**Background**

A toy brand that sells online wants a radio-controlled car that fires soft foam discs. Pushing its pistol-grip controller into the tail turns the car into a hand-held blaster. The controller and the disc refills already exist. The toy ships fully built; broken wheels and transit damage cause most returns of similar toys.

**Goals**

- 50,000 a year, at no more than USD 12 ex works without the controller.
- Drive at 0.6 m/s or more, and turn on the spot on smooth floors and short carpet.
- Hold at least 12 discs, 35 mm across and 4.5 mm thick, and fire 1.5 a second. Fired level from 1 m up, a disc flies 3 m.
- Play for 25 minutes at a mean of 5.2 W, from 3.7 V. The brand's USB lead charges the battery through a two-pole SM connector.
- Respond to the controller at 15 m and play sounds.
- Docking alone draws each front wheel in by 30 mm at its hub; undocking returns it.

**Constraints**

- At most 370 x 200 x 230 mm and 900 g.
- The controller's tongue is 24 x 12 mm and 30.7 mm long. A notch in its top is 8.5 mm wide and 2.2 mm deep, with a square face 17.5 mm behind the tip. In the hand, the tip presses up with 50 N.
- A child leaning on the nose puts 20 N on each front wheel. Carrying by the top takes 15 N.
- Toy safety: disc energy below 0.08 J; no visible piece comes off at 90 N, except one meant to open; the battery needs a tool to reach, and its screw stays captive.
- Reversing into a wall breaks nothing at the tail.
- Owners can change a driven wheel with one screwdriver.
- The maker is a toy moulder with a hand assembly line. It has no gluing or welding station, and can press parts together only before the toy is closed.

**Design reasoning**

**What the brief loads**

Three cases size the structure: 20 N up on each front wheel, 50 N up at the tongue's tip, and a 90 N pull on anything a child can grip. The 50 N is sensible. With about 7.8 N of toy balanced 149 mm ahead of the stern and the tip 30 mm inside it, the tip carries 7.8 x 149 / 30 = 39 N.

The cost aim rules out special actuators. I use one 130-size brushed motor four times: two for the wheels, one for the feed and one for the launcher.

**Steering without a linkage**

A steering linkage would need its own actuator and would have to cross the joint that draws the front wheels in. I steer by running the rear wheels at different speeds. The price is that the front wheels skid sideways in every turn. They carry about 3.1 N together, 220 mm ahead of the rear axle, and the rear track is 133 mm. With friction f, each 61 mm radius rear wheel needs f x 3.1 x 0.220 / 0.133 x 0.061 = 0.31f N m: 0.06 on a smooth floor (0.2) and 0.19 on carpet (0.6).

The motor gives 0.9 mN m at 18,000 rpm. Two stages of 9:56 would make 39:1 and only 0.028 N m, too little even on a smooth floor. Three stages, 9:44, 9:44 and 9:56, make 149:1. At 80% efficiency that is 0.107 N m rated and 0.27 peak, at 121 rpm or 0.77 m/s. The same gears serve the feed, so one compound gear mould makes all six.

Each wheel's train sits in an ABS pod on the flank, with its motor lying across the tail. Gears are moulded acetal, and the compound gears turn on 2 mm steel pins. The output gear is one with a 9 mm hollow axle, which runs on a spigot of the gear plate and in 17 mm of the pod's neck. The tyre's middle stands only 6 mm beyond that neck, so the bearing sees little bending. The wheel slips on a 7 mm hexagon and one screw holds it. Nothing is pressed on the closed car, and the owner can change the wheel.

The TPE tyres are keyed to ABS rims. The 61 mm radius keeps the lowest point of the belly about 15 mm off the floor. The front wheels are acetal because their hard rims do the skidding.

**Throwing a disc below 0.08 J**

Two driven rollers would throw a disc at their full surface speed. A 19 mm roller at 18,000 rpm runs at 17.9 m/s, and a 0.6 g disc would carry 0.096 J: over the limit, and with a fifth motor to pay for. One roller against a fixed wall halves the speed to 9 m/s and makes the disc spin. Flight and spin together are then 0.036 J, and 0.054 J at the motor's unloaded 22,000 rpm. The gap is 33.5 mm, which pinches the disc by 1.5. The roller is acetal with a TPE band moulded through its holes, so the band can't lift at speed.

The discs stand in an upright ABS magazine. Sixteen make a 72 mm stack and bring the toy to 205 mm high. A follower on a 0.012 N/mm spring presses with 1 N on the full stack and 0.2 N on the last disc, so the discs feed however the toy is aimed. A cam with a 10 mm crank drives the pusher 20 mm, twice a second. I allow 3 N for the push; the cam gives 0.107 / 0.010 = 10.7 N. The pusher takes each disc level with the roller, then draws back 3.5 mm behind the stack so that the next can drop.

**Drawing the front wheels in**

A motor for this would need gears and some way to know its position. The child's push on the controller is free. The tongue drives a long acetal slider 9.7 mm forward. Its crossbar takes a pin on each arm, 20 mm from the arm's pivot, and turns both arms by 28 degrees. A spring, about 7 N open and 12 N closed, brings them back.

A sprung latch drops into the tongue's notch. Its square face stands 0.8 mm back so that it drops before the tongue is home. The arms therefore settle at about 24 degrees, and the hubs move in by about 35 mm.

A front wheel touches the floor about 90 mm from its pivot, so 20 N makes 1,800 N mm. A 3 mm pin held only at its foot would see about 680 MPa and bend. I hold both ends, in the belly below and in a screwed bridge above. The battery bay doubles as a box that takes this moment back to the body's screws.

**Body, power and wiring**

At this volume every plastic piece is injection moulded. The body is two ABS halves with seven closing screws. Walls are 1.5 to 1.6 mm; at 2.2 the shells, handle, muzzle and magazine would gain about 100 g and use up nearly all the mass allowance. Handle and muzzle are caught on the closing bosses, and the nose cap's flange between ribs, so they need no glue.

One 14500 cell gives 0.6 Ah x 3.7 V = 2.2 Wh, or 25.6 minutes at 5.2 W. It unplugs for charging, which saves a charging socket in the car. Its door has a tongue and one captive M3 screw in a trapped nut.

The receiver board is screwed into the right half, with a 31 mm aerial, a quarter wave at 2.4 GHz. A resettable fuse covers each wheel motor, and one covers the launcher and feed. The speaker sits in the right flank. No lead crosses a moving joint.

**Putting it together**

Pinions are pressed on first. Pods, launcher, muzzle and handle are built as units; the roller is pressed on its shaft inside the launcher, because it can't pass the motor's hole. The right half then takes speaker, board, switch harness, latch, slider, launcher, cap, muzzle and handle. The left motor's leads are 150 mm long, so they plug in while the halves lie side by side. After closing come trims, belly with arms, rear wheels, battery and discs. The magazine's lid lifts out with its spring and follower.

**Check against the brief**

- Size: met, 328 x 176 x 205 mm.
- Mass: I budget 700 g but expect up to 790 from the mouldings; to be weighed.
- Speed: met by calculation, 0.77 m/s.
- Turning: met by calculation on smooth floors. On carpet the torque is above the rating and within the peak, but each tyre must push 3.1 N while carrying about 2.3 N. That takes a grip of 3.1 / 2.3 = 1.3, which TPE won't find on carpet, so this is missed. The front wheels need free-turning rollers round their rims, which add parts and cost. Each roller must bear the 20 N and stay on at 90 N; their size is to be worked out.
- Discs: met, 16 held and 2 a second. Energy is 0.054 J by calculation, and about 0.07 J with a freshly charged cell at 4.2 V. A motor 8% fast would then pass 0.08 J, so the receiver's program must hold the roller's speed down on a full cell; to be measured. Flight is 4 m without drag; to be tested.
- Play time: 25.6 minutes with a new cell, only 2% over, with no reserve for ageing; to be tested. A cell of more than 600 mAh must be found.
- Charging from the USB lead: met, but the pack must be unplugged, which takes a screwdriver each time.
- Radio at 15 m: to be tested. Sounds: met in hardware; the program isn't part of this design.
- Wheels drawing in: met, about 35 mm by docking alone. The spring's 7 N x 0.019 m = 0.13 N m returns them in the air. On carpet their sideways drag takes 0.6 x 3.1 x 0.075 = 0.14 N m, so they stop just short of open until they have those rollers; to be tested.
- Tongue: met for fit; the dock is 24.5 mm wide and 12.3 high at its sides. The 50 N is to be tested.
- 20 N on a front wheel: I estimate 6 mm of give, and yielding near 35 N. This is the softest part of the car; to be tested.
- Carrying: met, about 5 MPa at a handle boss, where ABS yields near 40.
- 90 N pull: to be tested. A child mustn't get the nose cap loose. With a 1.5 mm flange between 1.2 mm ribs it is estimated to hold just that, with nothing spare. The flange is therefore 2 mm thick and the ribs 1.6, a third more each, which bears 1.33² = 1.8 times as much in bending, or about 160 N. The ribs may leave sink marks on the nose.
- Battery access and wheel change: met. One captive M3 screw shuts the battery in, and one screw holds each driven wheel.
- Reversing: the latch's tab ends 0.5 mm inside the stern. The switch lever stands 1.2 mm proud of the face around it, but a flat wall meets the stern's top edge first. A corner or chair leg could still hit the lever; to be tested. The switch must move at least 1.2 mm further in, with room for a fingertip.
- Transit damage: not shown. The packing has still to be designed, and the packed toy dropped.
- Cost: not costed, so USD 12 isn't shown until the maker has quoted. One motor type, shared gears, steering by the drives and folding by hand serve it.

**Next**

Four things hold up the release:

1. Pull samples of the nose cap past 90 N.
2. Redesign the front wheels, load their rollers with 20 N and pull them at 90 N, then try turning and undocking on carpet. The model that follows doesn't have these wheels yet.
3. Settle the larger cell, the roller's speed limit and the switch's place.
4. Get the maker's quote and design the packing.

design.py (build123d, millimetres) builds the pieces and their assembly, and ends with product, the parts list, where each made piece names the folder of its shop programs. Its other words: bodies: what moves as one, the first standing still; joins: how the copies of a body hold; joints: a tree, each at 0 in the pose drawn; after: joints that move first; flexible: thin and springy; stops: copies that meet at the end of a range; loops: pins that close a linkage; couples: gears, screws, belts and cables; followers: pushed along until they touch; rolls: how it runs on the floor; springs: their two ends; cables: drawn only; order: each copy with the way it comes from, and how far; show: about six seconds of the product at work; along: threaded on before the wire is fixed; pushed: stays until it is moved on; in_place: wound, tied or threaded where it sits; carries: the load of its use; yearly: how many are made in a year; spec: the ratings, loads, sizes and flows of such a product; turn: leaves its place by turning; drives: what moves each axis. Part 1 of 3:

FILE: design.py
"""Radio-controlled foam disc launcher car. x is the car's left, y runs to the tail, z is up.
Pieces of the body are drawn level with the barrel, about the middle of the rear axle."""

import functools
import math

from build123d import *


# ---- stance
PITCH = 5  # the body stands nose-up
REAR_R = 61
FRONT_R = 36
FRONT_X = 65.5  # inner face of a front wheel
FRONT_Y = -217
FRONT_Z = (FRONT_R - REAR_R + FRONT_Y * math.sin(math.radians(PITCH))) / math.cos(math.radians(PITCH))

# ---- moulding and screws
WALL = 1.6
THIN = 1.5
DRAFT = 1
SKIN_DRAFT = 2
RIB_DRAFT = 0.6
EDGE_R = 1.2
GAP = 0.15  # round a piece that is trapped in another
SCREW_D, SCREW_PITCH = 2.6, 1.17  # thread-forming screw for plastics
SCREW_LONG, SCREW_SHORT, SCREW_FLANGED = 8, 7, 6
PILOT = 2.15  # at its mouth
CLEAR = 2.9
BOSS = 5.4
WELL = 5.6  # takes the head and a PH1 driver
TUBE = 8.2
WELL_FLOOR = 1.6
PIN_PRESS, HUB_PRESS = 0.02, 0.06  # steel in ABS, and in acetal

# ---- body: each block is its side outline (y, z, and a radius where it sweeps round; a hollow one is negative),
# its half width, and the facets that bevel it (three points each)
SHOULDER = ((39.5, -200, 42), (39.5, -150, 42), (36, -200, 55))
CROWN = ((34, -226, 54), (27, -226, 60.5), (27, -134, 71.5))
NAPE = ((31, -120, 40), (31, -120, 60), (27, -102, 40))
HEAD_HALF, JOWL_HALF, CHEEK_HALF, WAIST_HALF, TAIL_HALF, DECK_HALF = 31, 36, 39.5, 25, 30, 25.5
NOSE_Y, CHIN_Z, WAIST_Y, KEEL_Z, STERN_Y, STERN_Z = -216, -7.5, -124, -30, 61, -25.8
SKEG, SKEG_Z = (-65, -58), -42  # the body's lowest face
HEAD = ([(NOSE_Y, CHIN_Z), (-217.5, 3.5, -12), (-230.5, 19, 35), (-233.5, 62), (-130, 72), (-111, 66), (-101.5, 56), (-101.5, 45), (-128, 41),
         (-142, 20), (-151, 11), (-142, 8), (-141, 1), (-151, CHIN_Z)], HEAD_HALF, [CROWN, NAPE])
JOWL = ([(-215, 3.5), (-215.5, 12, -14), (-227, 29, 50), (-229.6, 47), (-232.4, 49.5), (-232.8, 56), (-140, 67), (-130, 58), (-131, 42), (-146.5, 19), (-161, 3.5)],
        JOWL_HALF, [((36, -226, 52), (30, -226, 58.5), (30, -140, 68))])
CHEEK = [(-212.8, 5.7), (-213.3, 13.5), (-223.3, 30.5), (-226.6, 51), (-134.5, 57), (-134.2, 42), (-149.2, 20), (-162.8, 5.7)]
CHEEK_BEVEL = 40
SPINE = ([(-232, 55), (-232, 72.5), (-186, 74.5), (-173, 64.8), (-173, 55)], 25, [((25, -226, 60.5), (9, -226, 72.5), (9, -186, 74.3))])
WAIST = ([(-165, -6.5), (-165, 50), (-104, 50), (-104, 30), (-95, 20), (-95, KEEL_Z + 0.8), (WAIST_Y, KEEL_Z + 0.8), (WAIST_Y, -9.5)], WAIST_HALF,
         [((25, -113, 40), (25, -113, 50), (18, -104, 40))])
TAIL = ([(-111, KEEL_Z), (-111, 31.5), (-88, 39.5), (STERN_Y, 70), (STERN_Y, STERN_Z), (34, STERN_Z), (SKEG[1], SKEG_Z), (SKEG[0], SKEG_Z), (-74, KEEL_Z)], TAIL_HALF,
        [((30, -108, 23), (30, -20, 50), (25, -108, 31)), ((30, -105, 0), (30, -105, 20), (25, -111, 0))])
DECK = ([(-110, 20), (-110, 33), (40, 86.5), (STERN_Y - 0.8, 73), (STERN_Y - 0.8, 50)], DECK_HALF, [((25.5, -110, 30), (25.5, 40, 83.5), (8, -110, 33))])
STRUT = ([(12, 66), (10, 81), (4, 90), (-11, 102), (2, 104), (36, 84), (36, 66)], 16.5, [((16.5, -6, 100), (16.5, 26, 76), (10.5, 12, 76))])
BUCKLE = ([(-128, 4), (-128, 28), (-117, 36.5), (-112, 35.5), (-112, 1), (-118, 0.5)], 33.5, [((33.5, -122, 0), (33.5, -122, 20), (28, -127, 0))])
CREST = ([(-203, 62), (-203, 76), (-181, 76), (-181, 62)], 6.5, [])
BLOCKS = (HEAD, JOWL, SPINE, CREST, WAIST, TAIL, DECK, STRUT, BUCKLE)
LIP_H, LIP_W = 1.5, 0.75
GILL = [(-216, 33), (-213, 34.7), (-205.5, 20), (-205.5, 16.5), (-209.5, 15), (-210, 20)]
GILL_PITCH, GILL_DEEP = 11, 0.7
BUCKLE_DENT = (-127, -118.5, 11, 22)
DECK_DENT = [(-2, 62), (36, 78.3), (49, 71.8)]
GROOVES = [[(-104, 21.5), (-80, 29), (-28, 45.5)], [(-80, 29), (-77, 26), (-19, 44), (-15, 41), (-78, 22), (-104, 17.5)],
           [(-70, -4), (-73.5, 17.5), (-12, 36)]]
GROOVE_W, GROOVE_DEEP = 1.3, 0.6
LOUVRE_AT, LOUVRE_SIZE, LOUVRE_TILT, LOUVRE_PITCH = (-88, 14), (20, 2.2), 12, 5.2
DUMMY_AT, DUMMY_D = (-64, 11), 10
VENT, VENT_HALF = (-130, -118, -16.5, -11.5), 12
# closing screws: y, z, x of the skin there, x where the two halves' bosses meet
MUZZLE_PIN, HANDLE_PINS = (-226, 62.5, 22, -2), [(-112.5, 58.1, 28, -13), (35.5, 72.5, 25, -13)]
CHIN_SCREW = (-196, -0.5, 31, -20)  # under the side trim
CLOSERS = [MUZZLE_PIN, *HANDLE_PINS, (-40, -31, 30, -19), CHIN_SCREW, (-100, -13, 30, -19), (38, 8, 30, -19)]

# ---- trims: outline, x of the face they lie on, screw, peg
TRIM_T, CUP_DEEP, CUP_FLOOR, PEG_D = 2, 3.2, 1.3, 3
DIMPLE_D, DIMPLE_DEEP, TRIM_DIMPLE = 3.6, 0.5, (-182.5, -1)  # mock rivets
SIDE_TRIM = ([(-214.2, -6), (-215, 3.2), (-164.5, 3.2), (-176, -6)], HEAD_HALF, (-206.5, -1.2), (-180, -1))
WAIST_BAND = ([(-128, 39), (-113.5, 40.5), (-113.5, 37.5), (-117.5, 37.2), (-128.6, 28.3), (-128.6, 3.5), (-118, -0.2), (-111.6, 0.3), (-111.6, -26),
               (-122, -26), (-122, -9), (-139.5, 1.5), (-141, 8.5), (-148, 11.8), (-141, 19.5)], WAIST_HALF, (-116.6, -6), (-135, 14))

# ---- muzzle and nose cap
BORE_Z = 48
MUZZLE_D, MUZZLE_FRONT, MUZZLE_REAR = 42, -265, -217
BARREL_FLOOR, BARREL_ROOF = 45, 52
MOUTH_HALF, MOUTH_DEEP, RIM_PROUD = 10, 9, 1
PORT_H, PORT_Y, PORT_L, NOTCH_L = 5.4, -246, 14, 6
SADDLE_Y, SADDLES = MUZZLE_REAR - 2.6, [(20, 38), (60, 73)]  # they keep the barrel in line with the track
MUZZLE_SCREW = (-242.5, 34.5, 15, -3)
SIGHT = [(-263, 66), (-256.5, 84), (-252, 84), (-251.5, 79), (-243, 66)]
SIGHT_PANEL = [(-259.6, 69.3), (-254.4, 81.5), (-247, 69.3)]
SIGHT_EYE = [(-256, 69.8), (-255.6, 75.5), (-252, 75.5), (-249.3, 69.8)]
SIGHT_HALF = 2
LUG = ([(-256, 32), (-256, 20), (-246, 19.5), (-245, 32)], 10, [((10, -256, 23), (10, -246, 23), (6, -256, 19.5))])
LUG_TAIL = ([(-250, 33), (-250, 22.5), (-232.5, 22.5), (-232.5, 33)], 8, [])
CAP_D, CAP_Z, CAP_FRONT, CAP_SEAT = 23, 7, -235, -211
COIN_HALF, COIN_W, COIN_DEEP, COIN_FLOOR = 7, 1.6, 2.8, 1.3
CAP_FLANGE, CAP_FLANGE_T, CAP_RIB, CAP_WEB = 15, 2, 1.6, 10  # half width and thickness of its flange; a web backs the ribs that hold it against a knock or a pull

# ---- handle
HANDLE_HALF, GRIP_HALF = 17.6, 10.5
HANDLE_SIDE = [(-120, 51.5), (-120, 62), (-112, 65.7), (-105, 65), (-9, 111), (3, 108.5), (49, 83.5), (43, 65), (28, 65), (28, 76), (33, 80.5), (0, 100),
               (-10, 100.5), (-101, 56.5), (-106, 51.5)]
HANDLE_SCOOP = [(-76, 72.3), (-81, 77), (-81, 84), (-19, 114), (-19, 106), (-19.5, 99.6)]
HANDLE_SCREW = (-4, 105.3, HANDLE_HALF, 1.2)
HANDLE_RIM = (-113.3, -110, 64, 68)  # the shells end in a blunt rim over its front foot

# ---- 130-size motor and spur gears
MOTOR_D, MOTOR_FLATS, MOTOR_L, MOTOR_CAP = 20.1, 15.1, 25, 5
MOTOR_BOSS, MOTOR_BOSS_H, MOTOR_SHAFT, MOTOR_SHAFT_L, MOTOR_TAB, MOTOR_TAB_X = 6.1, 1.6, 2, 9, 3.5, 6.6
MOTOR_TAIL, MOTOR_TAIL_H = 10, 2.3  # boss of its rear bearing
MODULE, SHIFT, BACKLASH = 0.5, 0.45, 0.12
PINION_Z, WHEEL_Z, OUTPUT_Z = 9, 44, 56  # the same in both wheel drives and in the feed
STAGE = MODULE * (PINION_Z + WHEEL_Z) / 2
OUTPUT_STAGE = MODULE * (PINION_Z + OUTPUT_Z) / 2
DECK_T = 1.6  # plates that a motor's face seats on
FIRST_GEAR, GEAR_STEP, WHEEL_W, COMPOUND_W, LAST_W = 3, 3.2, 2.5, 7.6, 4.2  # from the motor's face
LAST_AT = FIRST_GEAR + 2 * GEAR_STEP
PINION_AT, PINION_W, END_PLAY = 2.2, 5, 0.2
PIN_D, PIN_L, PIN_BOSS, PIN_SEAT, RUN_BORE = 2, 16, 4.4, 2.04, 2.14  # ISO 2338 dowel

# ---- drive pod, drawn along its own axis from the rear axle
POD_TILT = 16
POD_R, POD_NOSE, POD_H, POD_TAPER = 14.5, 41.5, 18.2, 4
POD_TAIL_R, POD_NECK, POD_NECK_D, POD_PIN_AT, PLATE_NOTCH = 17.3, 31, 12.4, 0.9, -15
POD_PINS = (OUTPUT_STAGE + STAGE, OUTPUT_STAGE)
POD_MOTOR = OUTPUT_STAGE + 2 * STAGE
POD_SCREWS = [(sum(POD_PINS) / 2, 13), (sum(POD_PINS) / 2, -13), (-19.4, 0)]
AXLE_D, AXLE_BORE, AXLE_HEX, AXLE_PLAY, SPIGOT_L, OUTPUT_WEB = 9, 6, 7, 0.25, 5, 1.2  # the hollow axle is one with its gear

# ---- rear wheel, from its inner face
RIM_X, FLANGE_R, FLANGE_T, DRUM_R, DRUM_H = 58.5, 59, 2, 57.3, 14.5
RING_IN, RING_LIP, RING_H = 54.8, 52.4, 2.6
TREADS, TREAD_W, TREAD_DEEP = 44, 1.2, 0.8
CROWN_W, CROWN_DEEP = 0.8, 0.2  # line round the tread
TYRE_KEYS, KEY_W, KEY_H = 11, 2, 0.8
COVER_AT, COVER_H, COVER_TOP_R, COVER_OFF, COVER_TURN = 15.9, 13.8, 34.5, 12, 11
SCOOP_AT, SCOOP_R, SCOOP_FLOOR = (6, 52), 31, 3.3
COVER_PANEL, COVER_FIN, COVER_DIMPLE = [(19, -13), (42, -15), (42, 15), (19, 13)], 5.5, (34, 20.5)
COVER_SCREW_R, WEB_AT = 12, COVER_AT - 0.2 - THIN
SPOKES, SPOKE_W, RIM_WINDOW = 6, 7, (18, 46)
AXLE_END = RIM_X + WEB_AT - TAIL_HALF

# ---- front wheel and carrier, from the wheel's inner face; the carrier's outline is (along the car, up)
DISH_RIM, DISH_EDGE, DISH_DEEP, DISH_RING_D, DISH_RIBS, HUB_TO, STUB_D, STUB_TO = 8.5, 1.2, 2.6, 19, 6, 9.5, 6, 17
CARRIER_R, CARRIER_IN, CARRIER_OUT, DOME_R = 31.5, 9.5, 18.5, 20
CARRIER_NOSE = [(-20, 18), (-35, 18), (-38, 4.5), (-27, -16)]
CARRIER_TAIL = [(15, 19), (57, 21), (62, 18.5), (55, 5), (26, -10), (15, -10)]
CARRIER_SCREWS = [(-26.5, 3.8), (45.5, 12.4)]
CARRIER_RIBS, CARRIER_RIB = [172, 15, 38, 90, -40, -90], 1.1  # from the bearing to the screws and the rim
SOCKET_SIZE, SOCKET_H, SOCKET_TAIL, SOCKET_WELL = (21, 12.4), 3.5, 29, 9.4
FLANGE_HEAD, BLADE_IN, BLADE_OUT = 8, 11.7, 14.7

# ---- belly, folding arms and slider
FLOOR_Z, SIDE_X, SIDE_FRONT, BELLY_REAR = -48, 48, -150, -69.5
SIDE_PANEL = [(SIDE_FRONT - 0.25, FLOOR_Z), (SIDE_FRONT + 0.1, -21), (-143.5, -12), (-138.5, -2.8), (-87, 0), (-76.5, -11), (-79, -36), (-88, -46), (-96, FLOOR_Z)]
PANEL_KNEE = -11
PANEL_SECTION = [(44.4, FLOOR_Z), (46.9, FLOOR_Z), (SIDE_X, PANEL_KNEE), (47.4, PANEL_KNEE + 0.3), (47.2, -6), (46.7, -5.7), (46.4, 1), (44.9, 1)]
BUMPER = [(70, SIDE_FRONT - 0.25), (72, -169), (9, -208), (-9, -208), (-72, -169), (-70, SIDE_FRONT - 0.25)]
BUMPER_EYE = [(61, -158), (61, -166), (7, -200), (-7, -200), (-61, -166), (-61, -158)]
BUMPER_T, BUMPER_SKIRT, CROSSBAR_SKIRT = 3.3, 5, 7
PIVOT, PIVOT_D, PIVOT_L, PIVOT_FOOT, FOLD = (20, -142), 3, 28, -53.5, 28
ARM_TOP, ARM_LOW, PIVOT_WAIST, LEVER, LEVER_PIN = -28, -45, -37.5, 20, 5
ARM_PLAN = [(16, -138), (22, -138), (39, -133), (43, -135), (42, SIDE_FRONT), (51, SIDE_FRONT), (66, -162.5), (72, -169.3), (78.5, -169.3), (78.5, -204),
            (77.4, -204), (75.3, -180), (75.2, -175.5), (73.5, -173.7), (68, -173.7), (62, -171.5), (45, -159.5), (22, -147), (16, -146)]
ARM_FLOOR, ARM_KNEE_R = 2.2, 2.4
ARM_POCKETS = [[(25, -139.5), (34.5, -136.5), (28.3, -147), (25, -144.7)],  # the ribs between them cross the arm against twist
               [(35.2, -138.6), (40.4, -138.6), (39.6, -153.6), (29.7, -147.9)],
               [(41.4, -152.2), (50.2, -152.2), (58.4, -159), (54.2, -163.2), (46, -157.5), (41.4, -154.9)],
               [(59.7, -160.2), (64.4, -164), (67.5, -168), (66.3, -170.3), (63, -169.3), (55.6, -164.2)]]
ARM_UPSTAND = [(42, -157.5), (45.1, -159.3), (62.1, -171.3), (68, -173.5), (73.5, -173.5), (73.5, -172.2), (68.3, -172.2), (62.7, -170.1), (45.8, -158.2),
               (42.6, -156.4)]
ARM_PANEL, ARM_PANEL_FACE = [(61.3, -171.9), (47.3, -162), (48, -160.8), (62, -170.8)], [(47.4, ARM_TOP), (63, ARM_TOP), (63, -39.5), (52.3, -39.5)]
BLADE = [(-36, 20), (55, 20), (52, 6), (25, -7.8), (-28.5, -7.8), (-34.5, 4.5)]
FOLD_STROKE = 2 * LEVER * math.sin(math.radians(FOLD / 2))
LEVER_AT = (PIVOT[0] + LEVER * math.cos(math.radians(FOLD / 2)), PIVOT[1] + FOLD_STROKE / 2)
STOP_SPAN, STOP_W, STOP_H, STOP_AT = (15.5, 21.5), 4.5, 2.7, -2  # a tooth under each arm meets a lug when it is folded
BRIDGE_POSTS, POST_D = [(8, -146), (PIVOT[0], -132.8)], 6.6
BRIDGE_Z, BRIDGE_T, BRIDGE_REAR = ARM_TOP + 0.3, 2.8, -129.1
BELLY_SCREWS = [(24.4, -104), (24.4, -86)]
# the battery bay and the pocket of its plug make a box, which carries the front axle's moment to the body's screws
BAY, POCKET, BAY_ROOF, DOOR_LAP = (-28, 28, -129.3, -113), (-17, 17, -116, -78), -33, 1.2
DOOR_Z, DOOR_SCREW, DOOR_TONGUE = FLOOR_Z - WALL, (0, -134.5), (-5, 5, -75.3, -72.5)
DOOR_THREAD, DOOR_PITCH, DOOR_SCREW_L, DOOR_WAIST, DOOR_WAIST_L, DOOR_CLEAR = 3, 0.5, 10, 2.3, 6, 3.6  # it lifts 3.8 in its clip and is free after 3.4
NUT_Z, NUT_AF, NUT_H, CLIP_D, CLIP_T = -44.6, 5.5, 2.4, 6, 0.6  # ISO 4032 M3 and DIN 6799 2.3
SLIDER_Z, SLIDER_T, SLIDER_HALF, SLIDER_END = -23.6, 3, 6, 40
SPRING_Y, FOLD_SPRING_D, FOLD_SPRING_WIRE, FOLD_SPRING_L, FOLD_SPRING_FREE = -20, 7, 0.6, 25, 41
SPRING_SPIGOTS, SPRING_SPARE = (2.5, 17), 0.5  # the spring is captive in the slider, and the shells take up the spare
# The controller's tongue is 24 x 12 x 30.7, with a notch 8.5 wide and 2.2 deep whose square face lies 17.5 behind its tip.
DOCK_HALF, DOCK_SILL, DOCK_ROOF, DOCK_DEEP, DOCK_BEAM, DOCK_LEAD = 12.25, SLIDER_Z + 0.3, -10.5, 32, 11, 1
LATCH_Y, LATCH_L, LATCH_W, LATCH_H, LATCH_BITE, LATCH_LIFT = 51, 10, 8, 14, 2, 2.4
LATCH_NOSE, LATCH_LEAD, LATCH_TAB_T = 3.1, 30, 2.4  # half length and slope of its nose; thickness of its thumb tab
LATCH_TAB_SUNK, THUMB_HALF, THUMB_SILL = 0.5, 7, DOCK_ROOF + 2.5  # the tab ends inside a thumb window, so that the stern takes a knock in reverse
LATCH_SPARE = 0.8  # its square face stands back, so that it drops before the tongue is home
LATCH_SPRING_D, LATCH_SPRING_WIRE, LATCH_SPRING_L, LATCH_SPRING_FREE, LATCH_SHELF = 5.5, 0.5, round(LATCH_H + LATCH_LIFT - THIN, 1), 17, 7
RIB = 1.2

# ---- launcher
DISC_D, DISC_T, DISCS = 35, 4.5, 16
MAG_Y, MAG_TOP, MAG_BORE, WINDOW_FOOT, WINDOW_W = -155, 129, 37.4, 75, (14, 17)
LID_D, LID_H, LID_SUNK = 36.7, 2.6, 0.5
LID_BARB, LID_BARB_W, LID_RAMP = 0.3, 5, 30  # the slit tube springs open over the lid's two barbs
LID_TAB, LID_TAB_W = 4.5, 9  # thumb tab behind the tube
FOLLOWER_FLAT, FOLLOWER_RAMP, FOLLOWER_H, FOLLOWER_T = 21, 35, 7.4, 1.2
FOLLOWER_KNEE = (DISC_D - FOLLOWER_FLAT) / 2 * math.tan(math.radians(FOLLOWER_RAMP))
FEED_SPRING_D, FEED_SPRING_WIRE, FEED_SPRING_FREE = 20, 0.5, 92  # it presses with 1 N on a full stack and 0.2 N on the last disc
SPRING_GRIP, SPRING_STRETCH = 1.8, 0.5  # its end coils are stretched over spigots of lid and follower, so that all three lift out as one
TRACK_Z, TRACK_HALF, GATE = 45.5, 18, 5.8
TRACK_FRONT, TRACK_REAR, ROOF_REAR, APRON_HALF = MUZZLE_REAR + 0.3, -110, -123, 28.5
ROOF_Z, UNDER_Z = TRACK_Z + GATE, TRACK_Z - DECK_T
SHAFT_D, GATE_LEAD, WALL_LEAD = MAG_BORE + 0.2, 0.8, 4  # the stack drops straight to the track, whose side walls lean out to take it
STACK_TOP, LID_Z = TRACK_Z + DISCS * DISC_T, MAG_TOP - LID_SUNK - LID_H
FEED_SPRING_L = round(LID_Z + LID_H - THIN - STACK_TOP - FOLLOWER_T, 1)
ROLLER_D, ROLLER_CORE, PINCH, ROLLER_Y = 19, 15.4, 1.5, -171.5
ROLLER_HUB, ROLLER_H, ROLLER_WEB, ROLLER_LIFT, BAND_H, BAND_KEYS = 6, 4.7, 1.5, 0.5, 4.1, 6
ROLLER_AT = (DISC_D - PINCH - TRACK_HALF + ROLLER_D / 2, ROLLER_Y)
CRANK, CAM_AT, CAM_PIN, CAM_BORE = 10, (0, -128), 4, 25
DWELL = 3.5  # the pusher draws back so far behind the stack, and takes each disc right into the roller's nip
FEED_PIN_SUNK, CAM_PIN_SUNK = 1.4, 2.4  # below the motor's face, so that both ends of a pin stand in blind seats
FEED_BEND = 37  # the gear train turns aside to clear the roller's motor
FEED_PINS = [(-STAGE * math.sin(math.radians(FEED_BEND)), CAM_AT[1] - OUTPUT_STAGE - STAGE * math.cos(math.radians(FEED_BEND))), (0, CAM_AT[1] - OUTPUT_STAGE)]
FEED_SEATS = [*[(at, FEED_PIN_SUNK) for at in FEED_PINS], (CAM_AT, CAM_PIN_SUNK)]
FEED_MOTOR = (FEED_PINS[0][0], FEED_PINS[0][1] - STAGE)
FEED_Z = UNDER_Z - 0.3 - LAST_AT - LAST_W
CASE = [(-27, -178), (11.8, -178), (11.8, -152), (17.5, -143), (17.5, -119), (9, -110.5), (-9, -110.5), (-17.5, -119), (-17.5, -143), (-27, -158)]
CASE_SCREWS = [(23.5, -142), (-23.5, -142), (-23.5, -184)]
MAG_SCREWS, ROOF_SCREWS = [(24.5, -149.3), (-24.5, -149.3)], [(23.5, -210), (-23.5, -210)]
CUP_EAR, TABS, TAB_W, TAB_X = 15, (-204, -148), 8, 33

# ---- electrics
BOARD_X, BOARD_AT, BOARD_SIZE, BOARD_T = -22, (18, 38), (60, 38), 1.6
BOARD_HOLES = [(-26, -15), (26, -15), (26, 15)]
SOCKET_ROW = -14.4
SOCKETS = {"supply": (17, SOCKET_ROW), "left": (8.3, SOCKET_ROW), "right": (1.1, SOCKET_ROW), "feed": (-6.1, SOCKET_ROW), "roller": (-13.3, SOCKET_ROW),
           "speaker": (-25, 0)}
PH, XH = (2, 5.9, 4.5, 6, 8), (2.5, 7.4, 5.75, 7, 9.8)  # JST, two poles: pitch, length, width, height, and height when mated
SM_SIZE, SM_NOSE, SM_DEEP, SM_PITCH, SM_PROUD = (5.8, 8, 20), (4, 6, 14.5), 8, 2.5, 5.5  # JST SM, two poles, with panel lock
SM_AT = (-11, -89.5, -27.9)  # on the inside of the keel
SUPPLY_WIRE, GRIPS, GRIP_TIP, GRIP_DEEP = 1.4, [(-68, -16), (-58, -13)], 10, 6  # 22 AWG
AERIAL_AT, AERIAL_L, WIRE = (19, 15), 31, 1  # a quarter wave at 2.4 GHz; 26 AWG
SPEAKER_AT, SPEAKER_SEAT, SPEAKER_CLAMP = (-88, 9), 5.4, 16.8
SPEAKER_D = 28  # outside diameter
SPEAKER_H = 5  # depth over all
SPEAKER_RIM = 2  # width of the gasket on the rim
SPEAKER_RIM_H = 0.6  # gasket thickness
SPEAKER_TRAY = 2.6  # basket depth, rim to floor
SPEAKER_FLOOR = 22  # diameter of the basket's floor
SPEAKER_CUP = 13.5  # magnet cup diameter
SPEAKER_VENT = 2.2  # vents in the floor
SWITCH_Z, SWITCH_SIZE, SWITCH_TRAVEL, SWITCH_LEVER = 30, (12.7, 6.9, 8), 4, (4, 3, 3)
CELL_D, CELL_L, PAD_SIZE = 14.6, 53, (40, 8, 3)  # 14500 cell in its sleeve, with its protection board

SIDE = Plane.YZ  # sketches of the side view, raised along x


# ---------------------------------------------------------------- sketches and drafted features
def sense(points):
    """1 if the polygon runs anticlockwise, else -1."""
    return 1 if sum(a[0] * b[1] - b[0] * a[1] for a, b in zip(points, points[1:] + points[:1])) > 0 else -1


def outline(points, radius=0):
    with BuildSketch() as sketch:
        Polygon(*[p[:2] for p in points[::sense(points)]], align=None)
        for u, v, sweep in [p for p in points if p[2:]]:
            fillet(sketch.vertices().sort_by_distance((u, v, 0))[0], abs(sweep))
        if radius:
            fillet(sketch.vertices(), radius)
    return sketch.sketch


def corners(u0, u1, v0, v1, grow=0):
    return [(u0 - grow, v0 - grow), (u1 + grow, v0 - grow), (u1 + grow, v1 + grow), (u0 - grow, v1 + grow)]


def rect(u0, u1, v0, v1, grow=0, radius=0):
    return outline(corners(u0, u1, v0, v1, grow), radius)


def slot(a, b, width):
    with BuildSketch() as sketch:
        with Locations(((a[0] + b[0]) / 2, (a[1] + b[1]) / 2)):
            SlotCenterToCenter(math.dist(a, b), width, rotation=math.degrees(math.atan2(b[1] - a[1], b[0] - a[0])))
    return sketch.sketch


def inset(points, by):
    """The polygon with every side moved inward."""
    rounds = [p[2:] for p in points]
    points = [p[:2] for p in points]
    sides = list(zip(points, points[1:] + points[:1]))
    way = sense(points)
    normals = [(way * (a[1] - b[1]) / math.dist(a, b), way * (b[0] - a[0]) / math.dist(a, b)) for a, b in sides]
    return [(*(p[i] + by * (m[i] + n[i]) / (1 + m[0] * n[0] + m[1] * n[1]) for i in (0, 1)), *(r - by for r in radius))
            for p, radius, m, n in zip(points, rounds, normals[-1:] + normals, normals)]


def tan(angle):
    return math.tan(math.radians(angle))


def polar(radius, angle):
    return radius * math.cos(math.radians(angle)), radius * math.sin(math.radians(angle))


def pad(sketch, start, end, angle=DRAFT, on=Plane.XY):
    """The sketch extruded from start to end, narrowing by the draft angle (widening if it is negative)."""
    way = Vector(0, 0, math.copysign(1, end - start))
    with BuildPart() as feature:
        extrude(Pos(0, 0, start) * sketch, abs(end - start), dir=way, clean=False)
        if angle:
            draft([f for f in feature.faces() if abs(f.normal_at().Z) < 0.5], Plane((0, 0, start), z_dir=way), angle)
    return feature.part.solid().moved(on.location)


def turned(profile, at=(0, 0), on=Plane.XY):
    """A profile of (radius, height) revolved about the plane's normal."""
    with BuildPart() as feature:
        revolve(Plane.XZ * outline(profile), Axis.Z, clean=False)
    return feature.part.solid().moved(on.location * Pos(*at))


def peg(at, d, start, end, angle=RIB_DRAFT, on=Plane.XY):
    """A round boss or core pin, d across at start, narrowing toward end (widening if the angle is negative)."""
    return turned([(0, start), (d / 2, start), (d / 2 - abs(end - start) * tan(angle), end), (0, end)], at, on)


def pilot(at, mouth, floor, on=Plane.XY):
    """Hole for a thread-forming screw, with its lead-in."""
    lead = math.copysign(0.4, floor - mouth)
    return turned([(0, mouth), (PILOT / 2 + 0.3, mouth), (PILOT / 2, mouth + lead), (PILOT / 2 - abs(floor - mouth) * tan(RIB_DRAFT), floor), (0, floor)], at, on)


def seat(at, d, mouth, floor, on=Plane.XY, angle=0):
    """Bore for a pin or shaft, d across at its floor, with its lead-in. Only a long one has draft."""
    lead, r = math.copysign(0.3, floor - mouth), d / 2 + abs(floor - mouth) * tan(angle)
    return turned([(0, mouth), (r + 0.2, mouth), (r, mouth + lead), (d / 2, floor), (0, floor)], at, on)


def facet(points, inward=0):
    plane = Plane(Face(Wire.make_polygon(points)))
    normal = plane.z_dir * math.copysign(1, plane.z_dir.X)
    return Plane(plane.origin - normal * inward, z_dir=normal)


def block(form, inward=0, edge=0, angle=SKIN_DRAFT, root=0):
    """One faceted block of a clamshell half, or the room in it."""
    points, half, facets = form
    with BuildPart() as feature:
        add(pad(outline(inset(points, inward)), root, half - inward, angle, SIDE))
        for bevel in facets:
            split(bisect_by=facet(bevel, inward), keep=Keep.BOTTOM)
        if edge:
            fillet([e for e in feature.edges() if e.center().X > root + 0.01], edge)
    return feature.part


def flipped(shape, hand):
    """hand is 1 on the left and -1 on the right."""
    return shape if hand > 0 else shape.mirror(Plane.YZ)


def closer(hand, y, z, skin, meet):
    """Boss of one closing screw and its hole. The left half has the well, whose tip takes the right half's boss."""
    at, far = (y, z), skin + 12
    if hand > 0:
        bore = [(0, meet - 2), (BOSS / 2 + 0.3, meet - 2), (BOSS / 2 + 0.08, meet), (CLEAR / 2, meet), (CLEAR / 2, meet + WELL_FLOOR), (WELL / 2, meet + WELL_FLOOR),
                (WELL / 2 + (far - meet) * tan(RIB_DRAFT), far), (0, far)]
        return peg(at, TUBE, meet - 1.2, far, -RIB_DRAFT, SIDE), turned(bore, at, SIDE)
    return peg(at, BOSS, -meet, far, -RIB_DRAFT, SIDE), pilot(at, -meet, skin - 2.5, SIDE)


def clipped(features, *bodies):
    """Ribs and bosses, ended inside the wall."""
    limit = bodies[0].fuse(*bodies[1:]) if bodies[1:] else bodies[0]
    return [solid for feature in features for solid in (feature & limit).solids()]


# ---------------------------------------------------------------- body shells
def cheek(inward=0, edge=0):
    root = JOWL_HALF - inward - 0.1
    points = inset(CHEEK, inward / math.cos(math.radians(CHEEK_BEVEL)) + (root - JOWL_HALF) * tan(CHEEK_BEVEL))
    with BuildPart() as feature:
        add(pad(outline(points), root, CHEEK_HALF - inward, CHEEK_BEVEL, SIDE))
        if edge:
            fillet(feature.faces().sort_by(Axis.X)[-1].edges(), edge)
        split(bisect_by=facet(SHOULDER, inward), keep=Keep.BOTTOM)
    return feature.part


@functools.cache
def body_skin(inward=0, edge=0):
    """The left half of the body as one solid, or the room so far inside it."""
    with BuildPart() as skin:
        for form in BLOCKS:
            add(block(form, inward, edge))
        add(cheek(inward, edge))
    return skin.part


def body_lip(inward):
    """The parting outline, so far inside the skin, raised a lip's height to both sides."""
    with BuildSketch() as rim:
        for points, _, _ in BLOCKS:
            add(outline(inset(points, inward)))
    return pad(rim.sketch, -LIP_H, LIP_H + 0.1, 0, SIDE)


def rib(y0, y1, z0, z1, tip):
    """A rib that runs from x = tip out to the flank."""
    return pad(rect(y0, y1, z0, z1), tip, 45, -RIB_DRAFT, SIDE)


def notch(y0, y1, z0, z1, half):
    """An opening across the parting."""
    return pad(rect(y0, y1, z0, z1), -LIP_H - 0.5, half, DRAFT, SIDE)


def motor_outline(grow=0):
    with BuildSketch() as sketch:
        Circle(MOTOR_D / 2 + grow)
        Rectangle(2 * MOTOR_D, MOTOR_FLATS + 2 * grow, mode=Mode.INTERSECT)
    return sketch.sketch


def motor_tail_room():
    """Passes the rear boss and both terminals."""
    return slot((2.8 - MOTOR_TAB_X, 0), (MOTOR_TAB_X - 2.8, 0), MOTOR_TAIL + 0.6)


def on_pod(along, across=0):
    return tuple(a + b for a, b in zip(polar(along, 180 - POD_TILT), polar(across, 90 - POD_TILT)))


def groove(points, x):
    with BuildSketch() as line:
        for a, b in zip(points, points[1:]):
            add(slot(a, b, GROOVE_W))
    return pad(line.sketch, x - GROOVE_DEEP, x + 1, 0, SIDE)


def louvre(row):
    reach = polar((LOUVRE_SIZE[0] - LOUVRE_SIZE[1]) / 2, LOUVRE_TILT)
    y, z = LOUVRE_AT[0], LOUVRE_AT[1] - row * LOUVRE_PITCH
    return slot((y - reach[0], z - reach[1]), (y + reach[0], z + reach[1]), LOUVRE_SIZE[1])


def dock_lead_in():
    fall = (DOCK_HALF + 2) * tan(DRAFT)
    mouth = [(-2, DOCK_SILL), (DOCK_HALF, DOCK_SILL + fall), (DOCK_HALF, DOCK_ROOF - fall), (-2, DOCK_ROOF)]
    return pad(outline(inset(mouth, 0.2)), DOCK_LEAD + 0.4 - STERN_Y, -STERN_Y - 0.5, -45, Plane.XZ)


def shell_openings():
    """What passes through the wall where the halves meet."""
    tab_top = DOCK_ROOF + RIB + LATCH_H
    return [peg((BORE_Z, 0), MUZZLE_D + 2 * GAP, -240, MUZZLE_REAR, 0, Plane.ZX),
            peg((CAP_Z, 0), CAP_D + 2 * GAP, CAP_FRONT, NOSE_Y + WALL + 0.5, 0, Plane.ZX),
            peg((0, MAG_Y), MAG_BORE + 2 * THIN + 2 * GAP, 58, 85, 0),
            pad(outline(inset(HANDLE_SIDE, -GAP - 0.05), EDGE_R), -LIP_H - 0.5, HANDLE_HALF + GAP, DRAFT, SIDE),
            notch(*HANDLE_RIM, HANDLE_HALF + GAP),
            notch(*VENT, VENT_HALF),
            notch(WAIST_Y - 3, WAIST_Y + 5, SLIDER_Z - 0.3, SLIDER_Z + SLIDER_T + 0.3, SLIDER_HALF + 0.25),
            notch(STERN_Y - 4, STERN_Y + 3, DOCK_SILL, DOCK_ROOF, DOCK_HALF), dock_lead_in(),
            notch(STERN_Y - 3, STERN_Y + 3, THUMB_SILL, tab_top + LATCH_LIFT + 0.4, THUMB_HALF),
            notch(STERN_Y - 3, STERN_Y + 3, SWITCH_Z - 4.6, SWITCH_Z + 4.6, SWITCH_LEVER[1] / 2 + 0.5)]


def socket_hole():
    """In the right shell's keel, as it lies before that shell is mirrored."""
    return pad(Pos(-SM_AT[0], SM_AT[1]) * rect(-SM_SIZE[0] / 2, SM_SIZE[0] / 2, -SM_SIZE[1] / 2, SM_SIZE[1] / 2, 0.1), SM_AT[2] + 0.4, KEEL_Z - 1, -RIB_DRAFT)


def belly_pilots():
    return [pilot(at, KEEL_Z - 1, KEEL_Z + 8.5) for at in BELLY_SCREWS]


def cap_holder():
    """Two ribs take the nose cap's flange between them, and stand on a web that ties them to the nose and the flank."""
    front, rear, low, tip = CAP_SEAT - CAP_FLANGE_T - 0.2, CAP_SEAT + 0.2, CAP_Z + 0.5, CAP_D / 2 + 0.5
    with BuildPart() as holder:
        add(rib(front - CAP_WEB, rear + CAP_WEB, low, low + RIB, tip))
        add(pad(rect(front, rear, low - 1, low + RIB + 1), tip, CAP_FLANGE + 0.5, RIB_DRAFT, SIDE), mode=Mode.SUBTRACT)
        fillet(holder.edges().filter_by(Axis.Z).filter_by_position(Axis.X, CAP_FLANGE, CAP_FLANGE + 1), 0.5)
        add([rib(y, y + CAP_RIB, low, CAP_Z + 7, tip) for y in (rear, front - CAP_RIB)])
    return holder.part


@functools.cache
def shell_blank():
    """What the left and the right shell have in common."""
    core = body_skin(WALL / 2)
    motor_at, well_floor = Pos(*on_pod(POD_MOTOR)) * Rot(0, 0, 90 - POD_TILT), TAIL_HALF - MOTOR_L - GAP
    spring_z, spring_r = SLIDER_Z + SLIDER_T / 2, FOLD_SPRING_D / 2 + 0.3
    latch_z, latch_top = DOCK_ROOF + RIB, DOCK_ROOF + RIB + THIN + LATCH_SPRING_L
    switch_y, switch_half = STERN_Y - WALL - SWITCH_SIZE[2] - 0.3, SWITCH_SIZE[0] / 2 + GAP
    with BuildPart() as shell:
        add(body_skin(0, EDGE_R))
        add(body_skin(WALL), mode=Mode.SUBTRACT)
        # gills, panel lines and the dummy screw
        add([pad(Pos(k * GILL_PITCH, 0) * outline(GILL, 0.6), CHEEK_HALF - GILL_DEEP, CHEEK_HALF + 1, -10, SIDE) for k in range(3)], mode=Mode.SUBTRACT)
        for line in GROOVES:
            add(groove(line, TAIL_HALF), mode=Mode.SUBTRACT)
        add([pad(louvre(row), TAIL_HALF - GILL_DEEP, TAIL_HALF + 1, 0, SIDE) for row in (0, 1)], mode=Mode.SUBTRACT)
        add(pad(outline(DECK_DENT, 0.4), DECK_HALF - GROOVE_DEEP, DECK_HALF + 0.5, 0, SIDE), mode=Mode.SUBTRACT)
        add(peg(DUMMY_AT, DUMMY_D, TAIL_HALF - GROOVE_DEEP, TAIL_HALF + 1, -10, SIDE), mode=Mode.SUBTRACT)
        add(pad(Pos(*DUMMY_AT) * Rot(0, 0, -25) * rect(-4.2, 4.2, -1, 1), TAIL_HALF - 1, TAIL_HALF, 0, SIDE))
        add(clipped([pad(rect(*BUCKLE_DENT, 1.6), BUCKLE[1] - 5, 40, 0, SIDE)], core))
        add(pad(rect(*BUCKLE_DENT), BUCKLE[1] - 3, 40, -SKIN_DRAFT, SIDE), mode=Mode.SUBTRACT)
        # seats of the trims and the nose cap, the drive motor's well, and sockets for the launcher
        add(clipped([peg(screw, TUBE + 3, x - CUP_DEEP - 1, x + 1, -DRAFT, SIDE) for _, x, screw, _ in (SIDE_TRIM, WAIST_BAND)]
                    + [peg(screw, BOSS, x - 11, x - 1, -DRAFT, SIDE) for _, x, screw, _ in (SIDE_TRIM, WAIST_BAND)]
                    + [pad(motor_at * motor_outline(0.1 + THIN), well_floor - THIN, TAIL_HALF, -RIB_DRAFT, SIDE)]
                    + [rib(y - TAB_W / 2 - 1.4, y + TAB_W / 2 + 1.4, UNDER_Z - 1.4, TRACK_Z + 1.4, APRON_HALF + GAP) for y in TABS]
                    + [rib(SADDLE_Y, SADDLE_Y + RIB, *span, 0) for span in SADDLES]
                    + [cap_holder()]
                    + [rib(y - BOSS / 2, y + BOSS / 2, KEEL_Z + 0.5, KEEL_Z + 9.5, x - 3) for x, y in BELLY_SCREWS], core))
        add([pad(motor_at * motor_outline(0.1), well_floor, TAIL_HALF + 1, -RIB_DRAFT, SIDE),
             *[peg(screw, TUBE + 0.3, x + TRIM_T - CUP_DEEP - CUP_FLOOR, x + 0.5, -DRAFT, SIDE) for _, x, screw, _ in (SIDE_TRIM, WAIST_BAND)],
             *[pad(rect(y - TAB_W / 2, y + TAB_W / 2, UNDER_Z, TRACK_Z, GAP), APRON_HALF, TAB_X + 0.6, 0, SIDE) for y in TABS]], mode=Mode.SUBTRACT)
        add([pad(motor_at * motor_tail_room(), well_floor - THIN - 1, well_floor + 1, 0, SIDE),
             *[pilot(screw, x + TRIM_T - CUP_DEEP - CUP_FLOOR, x - 11, SIDE) for _, x, screw, _ in (SIDE_TRIM, WAIST_BAND)],
             *[peg(at, PEG_D + 0.2, x - WALL - 0.3, x + 0.3, 0, SIDE) for _, x, _, at in (SIDE_TRIM, WAIST_BAND)],
             *[peg(on_pod(*at), CLEAR, TAIL_HALF - WALL - 0.5, TAIL_HALF + 1, 0, SIDE) for at in POD_SCREWS],
             *belly_pilots()], mode=Mode.SUBTRACT)
        # trough of the fold spring, dock, latch guide and switch pocket
        add(clipped([rib(SPRING_Y - RIB, SPRING_Y, spring_z - spring_r - RIB, spring_z + spring_r + RIB, 0),
                     *[rib(SPRING_Y - 0.5, SPRING_Y + FOLD_SPRING_L, z, z + RIB, 0) for z in (spring_z + spring_r, spring_z - spring_r - RIB)],
                     rib(STERN_Y - DOCK_DEEP, STERN_Y, DOCK_ROOF, latch_z, 0),
                     rib(STERN_Y - DOCK_DEEP + 1, STERN_Y - DOCK_DEEP + 1 + RIB, latch_z - 0.5, DOCK_ROOF + DOCK_BEAM, 0),  # bears the tongue's tip
                     rib(STERN_Y - DOCK_DEEP + 2, STERN_Y - 0.5, DOCK_ROOF - 6, DOCK_ROOF - 6 + RIB, DOCK_HALF),
                     *[rib(y, y + RIB, latch_z - 0.5, latch_top + 0.5, 0) for y in (LATCH_Y + LATCH_L / 2 + 0.25, LATCH_Y - LATCH_L / 2 - 0.25 - RIB)],
                     rib(LATCH_Y - LATCH_L / 2 - 0.25 - RIB, LATCH_Y + LATCH_L / 2 + 0.25 + RIB, latch_top, latch_top + RIB, 0),
                     rib(LATCH_Y - LATCH_L / 2 - 0.8, LATCH_Y + LATCH_L / 2 + 0.8, latch_z + 5, latch_z + 5 + RIB, LATCH_W / 2 + 0.25),
                     *[rib(switch_y - RIB, STERN_Y, z, z + RIB, 0) for z in (SWITCH_Z + switch_half, SWITCH_Z - switch_half - RIB)],
                     rib(switch_y - RIB, switch_y, SWITCH_Z - switch_half - 0.5, SWITCH_Z + switch_half + 0.5, 2),
                     rib(switch_y - 0.5, STERN_Y, SWITCH_Z - RIB / 2, SWITCH_Z + RIB / 2, SWITCH_SIZE[1] / 2 + GAP)], core))
        add([notch(SPRING_Y - 2, SPRING_Y + 0.6, SLIDER_Z - 0.25, SLIDER_Z + SLIDER_T + 0.25, SLIDER_HALF + 0.25),
             pad(outline([(-0.2, SPRING_Y - 0.8), (1.4, SPRING_Y + 0.1), (-0.2, SPRING_Y + 0.1)]), spring_z - spring_r + 0.1, spring_z + spring_r - 0.1, 0),  # lead-in
             notch(LATCH_Y - LATCH_NOSE - 0.5, LATCH_Y + LATCH_NOSE + 0.5, DOCK_ROOF - 1, latch_z + 1, LATCH_W / 2 + 0.25),
             notch(LATCH_Y + LATCH_L / 2 - 0.5, STERN_Y - WALL - 1, latch_z + LATCH_H - LATCH_TAB_T - 0.4, latch_top, LATCH_W / 2 + 0.4)], mode=Mode.SUBTRACT)
    return shell.part


def latch_shelf():
    """The right shell's roof over the latch reaches past the parting, and its ramp takes the spring in."""
    z, flat, tip = DOCK_ROOF + RIB + THIN + LATCH_SPRING_L, -LATCH_SPRING_D / 2 - 0.3, -LATCH_SHELF
    with BuildPart() as shelf:
        add(pad(rect(LATCH_Y - 3.3, LATCH_Y + 3.3, z, z + RIB), 1, flat - 1, RIB_DRAFT, SIDE))
        add([rib(LATCH_Y + y - 0.5, LATCH_Y + y + 0.5, z + 0.5, z + 3.2, tip) for y in (-1.9, 1.9)])
        add(pad(outline([(flat + 0.5, z - 0.3), (tip - 0.1, z + 2.4), (tip - 0.1, z - 0.3)]), -LATCH_Y - 5, 5 - LATCH_Y, 0, Plane.XZ), mode=Mode.SUBTRACT)
    return shelf.part


def make_left_shell():
    roof = DOCK_ROOF + RIB + THIN + LATCH_SPRING_L
    bosses, holes = zip(*[closer(1, *screw) for screw in CLOSERS])
    reach = body_skin(WALL / 2).fuse(pad(rect(-240, 70, -50, 110), -30, 0, 0, SIDE))
    with BuildPart() as shell:
        add(shell_blank())
        add((body_lip(WALL - LIP_W) - body_lip(WALL)) & pad(rect(-240, 70, -50, 110), -LIP_H, 0, 0, SIDE))  # lip
        add([*shell_openings(), notch(LATCH_Y - 3.7, LATCH_Y + 3.7, roof - 1, roof + 3, LATCH_SHELF + 0.5)], mode=Mode.SUBTRACT)
        add(clipped(bosses, reach))
        add(clipped([rib(CHIN_SCREW[0] - 2.8, CHIN_SCREW[0] + 2.8, CHIN_Z, CHIN_SCREW[1] - 2, 0)], body_skin(WALL / 2)))  # ties that boss to the chin
        add(holes, mode=Mode.SUBTRACT)
    return shell.part


def make_right_shell():
    bosses, holes = zip(*[closer(-1, *screw) for screw in CLOSERS])
    board = [(BOARD_AT[0] + u, BOARD_AT[1] + v) for u, v in BOARD_HOLES]
    clamps = [(SPEAKER_AT[0], SPEAKER_AT[1] + way * SPEAKER_CLAMP) for way in (1, -1)]
    flank, rim = TAIL_HALF - WALL, TAIL_HALF - WALL - SPEAKER_SEAT
    with BuildPart() as shell:
        add(shell_blank())
        add(body_lip(WALL - LIP_W - 0.1) - body_lip(WALL + 0.3), mode=Mode.SUBTRACT)  # rebate for the lip
        add([*shell_openings(), socket_hole()], mode=Mode.SUBTRACT)
        add(clipped([latch_shelf()], body_skin(WALL / 2), pad(rect(0, STERN_Y, -20, 20), -10, 0, 0, SIDE)))
        # board bosses and speaker seat
        add(clipped([*bosses, *[peg(at, BOSS, -BOARD_X, 40, -DRAFT, SIDE) for at in board]], body_skin(WALL / 2)))
        add(turned([(12.9, flank + 0.5), (13, rim), (SPEAKER_D / 2 + GAP, rim), (SPEAKER_D / 2 + 0.25, rim - 1), (15.3, rim - 1), (15.4, flank + 0.5)],
                   SPEAKER_AT, SIDE))
        add([peg(at, 5.2, rim - 1.1, flank + 0.5, -DRAFT, SIDE) for at in clamps])
        # two staggered slots take the pull on the supply's leads and keep them off the slider
        add(clipped([rib(y - RIB / 2, y + RIB / 2, z - 3.5, z + 3.5, GRIP_TIP) for y, z in GRIPS], body_skin(WALL / 2)))
        add([pad(rect(y - 2, y + 2, z - SUPPLY_WIRE / 2 - 0.1, z + SUPPLY_WIRE / 2 + 0.1), GRIP_TIP, GRIP_TIP + GRIP_DEEP, RIB_DRAFT, SIDE) for y, z in GRIPS],
            mode=Mode.SUBTRACT)
        add([*holes, *[pilot(at, -BOARD_X, flank + 0.3, SIDE) for at in board], *[pilot(at, rim - 1.1, flank + 0.1, SIDE) for at in clamps],
             *clipped([pad(louvre(row), flank - 0.2, TAIL_HALF + 1, 0, SIDE) for row in (0, 1, 2)], peg(SPEAKER_AT, 23, 0, 40, 0, SIDE))], mode=Mode.SUBTRACT)
        mirror(about=Plane.YZ, mode=Mode.REPLACE)
    return shell.part


def trim(form, hand, *dimples):
    points, x, screw, locator = form
    with BuildPart() as plate:
        add(pad(outline(points, 0.5), x, x + TRIM_T, 5, SIDE))
        add([peg(screw, TUBE, x + 0.5, x + TRIM_T - CUP_DEEP - CUP_FLOOR, SKIN_DRAFT, SIDE), peg(locator, PEG_D, x + 0.5, x - WALL, SKIN_DRAFT, SIDE)])
        add(peg(screw, WELL - 0.2, x + TRIM_T - CUP_DEEP, x + TRIM_T + 1, -SKIN_DRAFT, SIDE), mode=Mode.SUBTRACT)
        add([peg(screw, CLEAR, x - 4, x, 0, SIDE), *[peg(at, DIMPLE_D, x + TRIM_T - DIMPLE_DEEP, x + TRIM_T + 1, -20, SIDE) for at in dimples]], mode=Mode.SUBTRACT)
        if hand < 0:
            mirror(about=Plane.YZ, mode=Mode.REPLACE)
    return plate.part


def make_left_side_trim():
    return trim(SIDE_TRIM, 1, TRIM_DIMPLE)


def make_right_side_trim():
    return trim(SIDE_TRIM, -1, TRIM_DIMPLE)


def make_left_waist_band():
    return trim(WAIST_BAND, 1)


def make_right_waist_band():
    return trim(WAIST_BAND, -1)


# ---------------------------------------------------------------- muzzle, nose cap and handle
def muzzle_skin(inward=0):
    with BuildPart() as skin:
        add(peg((BORE_Z, 0), MUZZLE_D - 2 * inward, MUZZLE_FRONT - 5, MUZZLE_REAR + 5, 0, Plane.ZX))
        add([block(form, inward, 0, DRAFT) for form in (LUG, LUG_TAIL)])
        add(pad(rect(MUZZLE_FRONT, MUZZLE_REAR, 0, 90, -inward), 0, MUZZLE_D, DRAFT, SIDE), mode=Mode.INTERSECT)
    return skin.part

def muzzle(hand):
    face, step, low, high = MUZZLE_FRONT + RIM_PROUD, MUZZLE_FRONT + MOUTH_DEEP, BORE_Z - MOUTH_HALF, BORE_Z + MOUTH_HALF
    mouth = [(face - 9, 20), (face, 20), (face, low), (step, low), (step, BARREL_FLOOR), (MUZZLE_REAR - 3, BARREL_FLOOR),
             (MUZZLE_REAR + 4, BARREL_FLOOR - 2), (MUZZLE_REAR + 4, BARREL_ROOF + 2), (MUZZLE_REAR - 3, BARREL_ROOF),  # lead-in
             (step, BARREL_ROOF), (step, high), (face, high), (face, 76), (face - 9, 76)]
    bore = peg((BORE_Z, 0), MUZZLE_D - 2 * THIN, MUZZLE_FRONT - 5, MUZZLE_REAR + 5, 0, Plane.ZX)
    baffles = pad(outline(inset(mouth, -THIN)), -1, MUZZLE_D / 2, -RIB_DRAFT, SIDE)
    boss, hole = closer(hand, *MUZZLE_SCREW)
    with BuildPart() as half:
        add(muzzle_skin())
        add(pad(outline(SIGHT), 0, SIGHT_HALF, 5, SIDE))
        add([pad(rect(MUZZLE_FRONT + 4, -233, z - 0.6, z + 0.6), 17, 19.3, 0, SIDE) for z in (low, high)])  # raised lines
        add(muzzle_skin(THIN) - baffles, mode=Mode.SUBTRACT)
        add(pad(outline(mouth), -1, MUZZLE_D / 2, RIB_DRAFT, SIDE) & bore, mode=Mode.SUBTRACT)
        add([pad(slot((MUZZLE_FRONT - 5, BORE_Z), (MUZZLE_FRONT + NOTCH_L - PORT_H / 2, BORE_Z), PORT_H), 15, 25, 0, SIDE),
             pad(slot((PORT_Y - (PORT_L - PORT_H) / 2, BORE_Z), (PORT_Y + (PORT_L - PORT_H) / 2, BORE_Z), PORT_H), 15, 25, 0, SIDE),
             pad(outline(SIGHT_EYE, 0.4), -1, 5, 0, SIDE), pad(outline(SIGHT_PANEL, 0.4), SIGHT_HALF - GILL_DEEP, SIGHT_HALF + 0.2, -5, SIDE),
             peg(MUZZLE_PIN[:2], (TUBE if hand > 0 else BOSS) + 0.8, 2, 25, RIB_DRAFT / 2, SIDE)], mode=Mode.SUBTRACT)
        add(clipped([boss], muzzle_skin(THIN / 2), pad(rect(-260, -220, 20, 50), -10, 0, 0, SIDE)))
        add(hole, mode=Mode.SUBTRACT)
        if hand < 0:
            mirror(about=Plane.YZ, mode=Mode.REPLACE)
    return half.part


def make_left_muzzle():
    return muzzle(1)


def make_right_muzzle():
    return muzzle(-1)


def make_nose_cap():
    """Its flange lies on z = 0, and it points along z."""
    r, long = CAP_D / 2, CAP_SEAT - CAP_FRONT
    floor = long - COIN_DEEP
    with BuildPart() as cap:
        add(pad(rect(-CAP_FLANGE, CAP_FLANGE, CHIN_Z + WALL + 0.7 - CAP_Z, CAP_Z - CHIN_Z - WALL - 0.7, radius=3), 0, CAP_FLANGE_T))
        add(turned([(0, 0), (r, 0), (r - 0.3, long - 0.5), (r - 0.8, long), (r - 1.3, long), (r - 5, long - 1.6), (0, long - 2.2)]))
        add(turned([(0, 0), (r - WALL, 0), (r - WALL - 0.3, long - 2.4), (r - 5, long - 3.4), (0, long - 4)]), mode=Mode.SUBTRACT)
        add(pad(rect(WALL - r, r - WALL, -COIN_W / 2 - RIB, COIN_W / 2 + RIB), floor + 0.4, floor - COIN_FLOOR))  # backs the slot on the inside
        add(pad(slot((-COIN_HALF, 0), (COIN_HALF, 0), COIN_W), floor, long + 1, -5), mode=Mode.SUBTRACT)  # coin slot
    return cap.part


def handle_skin(inward=0, edge=0):
    with BuildPart() as skin:
        add(block((HANDLE_SIDE, HANDLE_HALF, []), inward, edge, DRAFT))
        add(pad(outline(inset(HANDLE_SCOOP, -inward)), GRIP_HALF - inward, HANDLE_HALF + 1, -SKIN_DRAFT, SIDE), mode=Mode.SUBTRACT)
    return skin.part


def handle(hand):
    (y, z), (boss, hole) = HANDLE_SCREW[:2], closer(hand, *HANDLE_SCREW)
    with BuildPart() as half:
        add(handle_skin(0, EDGE_R))
        add(handle_skin(WALL), mode=Mode.SUBTRACT)
        add(clipped([boss], handle_skin(WALL / 2), pad(rect(-20, 10, 90, 120), -10, 0, 0, SIDE)))
        add(clipped([rib(y - 2, y + 2, z - 9, z + 9, 0.5)], handle_skin(WALL / 2)))  # ties the boss to both walls
        add([hole, *[peg(at[:2], (TUBE if hand > 0 else BOSS - 0.4) + 0.9, HANDLE_HALF - 3, HANDLE_HALF + 1, 0, SIDE) for at in HANDLE_PINS]], mode=Mode.SUBTRACT)
        if hand < 0:
            mirror(about=Plane.YZ, mode=Mode.REPLACE)
    return half.part


def make_left_handle():
    return handle(1)


def make_right_handle():
    return handle(-1)


# ---------------------------------------------------------------- gears and rear drive
def gear_outline(teeth):
    """Involute teeth, 20 degrees, one of them on +x. Pinions are shifted out and wheels in by as much."""
    shift = SHIFT if teeth == PINION_Z else -SHIFT
    pitch, pressure = MODULE * teeth / 2, math.radians(20)
    base, root, tip = pitch * math.cos(pressure), pitch + MODULE * (shift - 1.25), pitch + MODULE * (shift + (0.8 if teeth == PINION_Z else 1))
    thick = MODULE * (math.pi / 2 + 2 * shift * math.tan(pressure)) - BACKLASH / 2

    def half_angle(r):
        roll = math.acos(min(base / r, 1))
        return math.degrees(thick / (2 * pitch) + math.tan(pressure) - pressure - math.tan(roll) + roll)

    foot = base if base > root + 0.1 else root
    radii, edges = [foot, (foot + tip) / 2, tip], []
    for k in range(teeth):
        at, after = 360 * k / teeth, 360 * (k + 1) / teeth
        rising, falling = [[polar(r, at + way * half_angle(r)) for r in radii[::-way]] for way in (-1, 1)]
        gap = [falling[-1], polar(root, at + half_angle(root)), polar(root, after - half_angle(root)), polar(foot, after - half_angle(foot))]
        edges += [Edge.make_three_point_arc(*rising), Edge.make_line(rising[-1], falling[0]), Edge.make_three_point_arc(*falling)]
        edges += [Edge.make_line(a, b) for a, b in zip(gap, gap[1:]) if math.dist(a, b) > 0.01]
    return Face(Wire(edges))


def hexagon(across):
    return outline([polar(across / math.sqrt(3), 60 * k) for k in range(6)])


def web(inner, outer, face, deep):
    """The ring that is cored out of a gear's face."""
    return turned([(inner, face), (inner + 0.2, face + deep), (outer - 0.2, face + deep), (outer, face)])


def make_motor_pinion():
    with BuildPart() as pinion:
        extrude(gear_outline(PINION_Z), PINION_W, dir=(0, 0, 1))
        add([seat((0, 0), MOTOR_SHAFT - HUB_PRESS, mouth, PINION_W / 2) for mouth in (0, PINION_W)], mode=Mode.SUBTRACT)
    return pinion.part


def make_compound_gear():
    with BuildPart() as gear:
        extrude(gear_outline(WHEEL_Z), WHEEL_W, dir=(0, 0, 1))
        extrude(Pos(0, 0, WHEEL_W) * gear_outline(PINION_Z), COMPOUND_W - WHEEL_W, dir=(0, 0, 1))
        add(web(3.6, 8.8, WHEEL_W, -0.9), mode=Mode.SUBTRACT)
        add(seat((0, 0), RUN_BORE, 0, COMPOUND_W), mode=Mode.SUBTRACT)
    return gear.part


def make_output_gear():
    """The underside of its teeth lies on z = 0. Its hollow axle runs on the gear plate's spigot and in the pod's neck, and the wheel slips on the hexagon."""
    journal, end = POD_NECK + 0.2 - LAST_AT, AXLE_END - LAST_AT
    with BuildPart() as gear:
        extrude(gear_outline(OUTPUT_Z), LAST_W, dir=(0, 0, 1))
        add([web(POD_NECK_D / 2, 11.6, LAST_W, -OUTPUT_WEB), web(AXLE_D / 2 + 0.5, 11.6, 0, OUTPUT_WEB)], mode=Mode.SUBTRACT)
        add([peg((0, 0), AXLE_D, journal, LAST_W, -RIB_DRAFT), pad(hexagon(AXLE_HEX), journal, end, RIB_DRAFT)])
        add([seat((0, 0), AXLE_BORE - 0.4, 0, journal - 2, angle=RIB_DRAFT), pilot((0, 0), end, journal + 0.5)], mode=Mode.SUBTRACT)
    return gear.part


def pod_outline(inward=0):
    lean = 90 - math.degrees(math.asin((POD_TAIL_R - POD_R) / POD_NOSE))
    tail, nose = POD_TAIL_R - inward, POD_R - inward
    (a, b), (c, d) = polar(tail, lean), polar(nose, lean)
    with BuildSketch() as sketch:
        with BuildLine():
            ThreePointArc((a, b), (-tail, 0), (a, -b))
            Line((a, -b), (POD_NOSE + c, -d))
            ThreePointArc((POD_NOSE + c, -d), (POD_NOSE + nose, 0), (POD_NOSE + c, d))
            Line((POD_NOSE + c, d), (a, b))
        make_face()
    return sketch.sketch


def pin_boss(at, mate, foot, top):
    """Seat of the second gear's pin, cut open where the first gear's wheel passes."""
    toward = math.degrees(math.atan2(mate[1] - at[1], mate[0] - at[0]))
    return peg(at, PIN_BOSS, foot, top) - pad(Pos(*at) * Rot(0, 0, toward) * rect(0.3, 4, -4, 4), top - GEAR_STEP, top + 1, -SKIN_DRAFT)
